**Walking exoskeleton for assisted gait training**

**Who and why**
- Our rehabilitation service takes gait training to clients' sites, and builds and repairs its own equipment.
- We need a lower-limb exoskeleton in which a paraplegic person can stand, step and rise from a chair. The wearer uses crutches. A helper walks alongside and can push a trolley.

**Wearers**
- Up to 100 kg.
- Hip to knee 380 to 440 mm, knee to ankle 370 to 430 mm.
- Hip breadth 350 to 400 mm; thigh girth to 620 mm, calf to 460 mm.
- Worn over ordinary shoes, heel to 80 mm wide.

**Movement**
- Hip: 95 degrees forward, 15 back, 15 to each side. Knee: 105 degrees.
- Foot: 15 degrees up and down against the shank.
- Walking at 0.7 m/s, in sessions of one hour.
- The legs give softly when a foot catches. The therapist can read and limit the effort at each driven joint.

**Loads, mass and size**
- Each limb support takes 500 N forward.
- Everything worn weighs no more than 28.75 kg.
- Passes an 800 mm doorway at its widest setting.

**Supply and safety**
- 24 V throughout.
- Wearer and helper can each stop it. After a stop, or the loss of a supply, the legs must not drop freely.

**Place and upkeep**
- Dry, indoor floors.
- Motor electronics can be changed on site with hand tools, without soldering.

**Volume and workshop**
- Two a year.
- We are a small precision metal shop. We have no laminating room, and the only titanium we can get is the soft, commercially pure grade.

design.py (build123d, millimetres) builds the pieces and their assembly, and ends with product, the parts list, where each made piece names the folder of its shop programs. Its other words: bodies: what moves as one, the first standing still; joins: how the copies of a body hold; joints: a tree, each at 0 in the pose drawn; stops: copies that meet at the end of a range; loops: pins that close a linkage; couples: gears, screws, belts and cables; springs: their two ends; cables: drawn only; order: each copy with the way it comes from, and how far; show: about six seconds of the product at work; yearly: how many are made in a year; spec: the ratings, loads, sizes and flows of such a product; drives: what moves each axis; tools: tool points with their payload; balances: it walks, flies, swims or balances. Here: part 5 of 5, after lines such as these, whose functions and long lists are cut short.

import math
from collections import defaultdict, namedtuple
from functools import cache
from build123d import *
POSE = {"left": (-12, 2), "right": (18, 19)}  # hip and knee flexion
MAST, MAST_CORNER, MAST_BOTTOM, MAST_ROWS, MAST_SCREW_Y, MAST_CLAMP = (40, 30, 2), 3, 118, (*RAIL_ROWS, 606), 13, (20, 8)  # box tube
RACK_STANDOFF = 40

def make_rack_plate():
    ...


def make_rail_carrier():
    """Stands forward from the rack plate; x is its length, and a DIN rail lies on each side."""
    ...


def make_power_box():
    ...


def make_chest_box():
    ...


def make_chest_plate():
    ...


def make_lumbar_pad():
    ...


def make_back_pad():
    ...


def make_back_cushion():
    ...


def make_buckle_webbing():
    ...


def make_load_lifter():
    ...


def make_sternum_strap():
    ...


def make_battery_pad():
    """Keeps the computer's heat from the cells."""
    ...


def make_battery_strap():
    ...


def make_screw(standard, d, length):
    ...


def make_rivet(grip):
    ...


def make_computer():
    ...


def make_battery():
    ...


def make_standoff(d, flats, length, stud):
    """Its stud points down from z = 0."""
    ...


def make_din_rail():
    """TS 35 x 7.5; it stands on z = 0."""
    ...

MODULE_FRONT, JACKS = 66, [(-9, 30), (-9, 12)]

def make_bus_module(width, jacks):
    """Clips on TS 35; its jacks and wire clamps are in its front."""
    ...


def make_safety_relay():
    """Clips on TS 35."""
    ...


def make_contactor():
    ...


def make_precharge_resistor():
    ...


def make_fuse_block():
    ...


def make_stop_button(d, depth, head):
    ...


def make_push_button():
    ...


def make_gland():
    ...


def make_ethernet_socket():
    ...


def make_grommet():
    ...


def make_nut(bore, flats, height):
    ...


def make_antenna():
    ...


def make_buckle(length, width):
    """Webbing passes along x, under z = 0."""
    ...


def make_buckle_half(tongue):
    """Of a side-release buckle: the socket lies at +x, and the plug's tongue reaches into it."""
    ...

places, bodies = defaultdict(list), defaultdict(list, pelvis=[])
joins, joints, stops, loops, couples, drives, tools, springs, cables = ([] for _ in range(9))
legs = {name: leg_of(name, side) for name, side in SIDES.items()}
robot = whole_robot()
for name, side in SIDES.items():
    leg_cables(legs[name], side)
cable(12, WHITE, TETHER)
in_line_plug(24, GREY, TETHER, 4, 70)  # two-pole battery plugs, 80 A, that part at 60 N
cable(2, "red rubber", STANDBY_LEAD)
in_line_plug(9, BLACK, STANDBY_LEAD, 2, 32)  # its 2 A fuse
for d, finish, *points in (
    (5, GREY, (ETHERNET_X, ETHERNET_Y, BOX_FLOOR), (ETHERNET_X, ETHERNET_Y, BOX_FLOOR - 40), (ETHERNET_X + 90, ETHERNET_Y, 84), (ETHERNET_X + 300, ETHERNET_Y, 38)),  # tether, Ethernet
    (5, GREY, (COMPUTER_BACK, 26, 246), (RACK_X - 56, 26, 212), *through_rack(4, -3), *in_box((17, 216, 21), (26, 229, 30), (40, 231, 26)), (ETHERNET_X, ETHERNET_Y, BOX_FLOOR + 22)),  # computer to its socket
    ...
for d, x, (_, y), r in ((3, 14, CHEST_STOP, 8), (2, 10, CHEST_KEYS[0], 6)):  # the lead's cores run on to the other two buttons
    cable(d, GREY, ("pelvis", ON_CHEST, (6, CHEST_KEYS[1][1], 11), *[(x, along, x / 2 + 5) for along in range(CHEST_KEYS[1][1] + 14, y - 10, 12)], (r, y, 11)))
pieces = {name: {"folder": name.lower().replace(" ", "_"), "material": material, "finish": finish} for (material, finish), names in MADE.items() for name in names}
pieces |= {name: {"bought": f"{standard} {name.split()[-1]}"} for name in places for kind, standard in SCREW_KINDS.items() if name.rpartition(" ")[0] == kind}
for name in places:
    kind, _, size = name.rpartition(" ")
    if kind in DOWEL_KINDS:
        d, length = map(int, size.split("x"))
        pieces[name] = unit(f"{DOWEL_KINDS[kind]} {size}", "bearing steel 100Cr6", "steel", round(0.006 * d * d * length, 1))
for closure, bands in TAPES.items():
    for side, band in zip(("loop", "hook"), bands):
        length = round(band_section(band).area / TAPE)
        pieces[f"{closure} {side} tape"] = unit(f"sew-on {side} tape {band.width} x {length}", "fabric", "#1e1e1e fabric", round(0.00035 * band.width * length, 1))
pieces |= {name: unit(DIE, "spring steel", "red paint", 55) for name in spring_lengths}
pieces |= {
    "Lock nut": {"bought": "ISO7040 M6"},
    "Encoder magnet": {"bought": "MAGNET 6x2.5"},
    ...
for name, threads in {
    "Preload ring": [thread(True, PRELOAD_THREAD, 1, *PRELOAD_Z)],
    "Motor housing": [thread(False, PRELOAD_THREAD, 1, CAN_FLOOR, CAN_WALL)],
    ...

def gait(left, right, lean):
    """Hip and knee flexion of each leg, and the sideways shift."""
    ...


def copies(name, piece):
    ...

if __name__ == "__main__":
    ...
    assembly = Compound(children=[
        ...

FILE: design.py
        *copies("Buckle webbing", make_buckle_webbing()),  # Buckle webbing
        *copies("Load lifter", make_load_lifter()),  # Load lifter
        *copies("Strap buckle", make_buckle(32, 25)),  # Strap buckle
        *copies("Rivet 4x15", make_rivet(15)),  # Rivet 4x15
        *copies("Sternum buckle", make_buckle_half(False)),  # Sternum buckle
        *copies("Sternum buckle plug", make_buckle_half(True)),  # Sternum buckle plug
        *copies("Sternum strap", make_sternum_strap()),  # Sternum strap
        *copies("Chest plate", make_chest_plate()),  # Chest plate
        *copies("Chest box", make_chest_box()),  # Chest box
        *copies("Chest stop button", make_stop_button(16, 20, 26)),  # Chest stop button
        *copies("Chest stop nut", make_nut(16, 20, 4)),  # Chest stop nut
        *copies("Push button", make_push_button()),  # Push button
        *copies("Push button nut", make_nut(12, 15, 3)),  # Push button nut
        *copies("Computer", make_computer()),  # Computer
        *copies("Standoff M4x30", make_standoff(4, 7, MAST[1], 7)),  # Standoff M4x30
        *copies("Battery pad", make_battery_pad()),  # Battery pad
        *copies("Button screw M4x16", make_screw("ISO7380", 4, 16)),  # Button screw M4x16
        *copies("Logic battery", make_battery()),  # Logic battery
        *copies("Battery strap", make_battery_strap()),  # Battery strap
        *copies("Antenna", make_antenna()),  # Antenna
        *copies("Antenna nut", make_nut(5, 8, 4.7)),  # Antenna nut
        *copies("Back pad", make_back_pad()),  # Back pad
        *copies("Back cushion", make_back_cushion()),  # Back cushion
        *copies("Lumbar pad", make_lumbar_pad()),  # Lumbar pad
        *copies("Rack plate", make_rack_plate()),  # Rack plate
        *copies("Standoff M5x40", make_standoff(5, 10, RACK_STANDOFF, 6)),  # Standoff M5x40
        *copies("Rail carrier", make_rail_carrier()),  # Rail carrier
        *copies("Button screw M4x12", make_screw("ISO7380", 4, 12)),  # Button screw M4x12
        *copies("Grommet", make_grommet()),  # Grommet
        *copies("DIN rail", make_din_rail()),  # DIN rail
        *copies("Button screw M4x6", make_screw("ISO7380", 4, 6)),  # Button screw M4x6
        *copies("Bus coupler", make_bus_module(44, JACKS)),  # Bus coupler
        *copies("Bus terminal", make_bus_module(12, ())),  # Bus terminal
        *copies("Contactor", make_contactor()),  # Contactor
        *copies("Fuse block", make_fuse_block()),  # Fuse block
        *copies("Safety relay", make_safety_relay()),  # Safety relay
        *copies("Precharge resistor", make_precharge_resistor()),  # Precharge resistor
        *copies("Power box", make_power_box()),  # Power box
        *copies("Stop button", make_stop_button(22, 28, 30)),  # Stop button
        *copies("Button nut", make_nut(22, 28, 4)),  # Button nut
        *copies("Cable gland", make_gland()),  # Cable gland
        *copies("Ethernet socket", make_ethernet_socket()),  # Ethernet socket
        *copies("Gland nut", make_nut(20, 26, 4)),  # Gland nut
    ])

product = {
    "name": "Lower-limb exoskeleton",
    "yearly": 2,
    "pieces": pieces,
    "bodies": dict(bodies),
    "joins": joins,  # every thread in a drive, a cartridge or a joint is also locked with medium threadlocker
    "joints": joints,
    "stops": stops,
    "loops": loops,
    "couples": couples,
    "drives": drives,
    "tools": tools,
    "springs": springs,
    "cables": cables,
    "balances": True,  # it walks; it keeps its balance only with its wearer, on crutches
    "order": robot.steps,
    "show": [
        {"move": gait((25, 65), (10, 14), -4), "seconds": 1},
        {"move": gait((24, 22), (-11, 4), 0), "seconds": 0.8},
        {"move": gait((10, 14), (25, 65), 4), "seconds": 1},
        {"move": gait((-11, 4), (24, 22), 0), "seconds": 0.8},
        {"move": gait((65, 85), (10, 14), -8) | {"left rotation": 6, "left ankle": 12}, "seconds": 1.3},
        {"move": gait(POSE["left"], POSE["right"], 0) | {"left rotation": 0, "left ankle": 0}, "seconds": 1.2},
    ],
    "spec": {
        "grams": 28750,
        "volts": 24,
        "loads": [{"on": tool["on"], "newtons": 500, "way": [-1, 0, 0]} for tool in tools],  # half a wearer's weight on each brace
    },
}
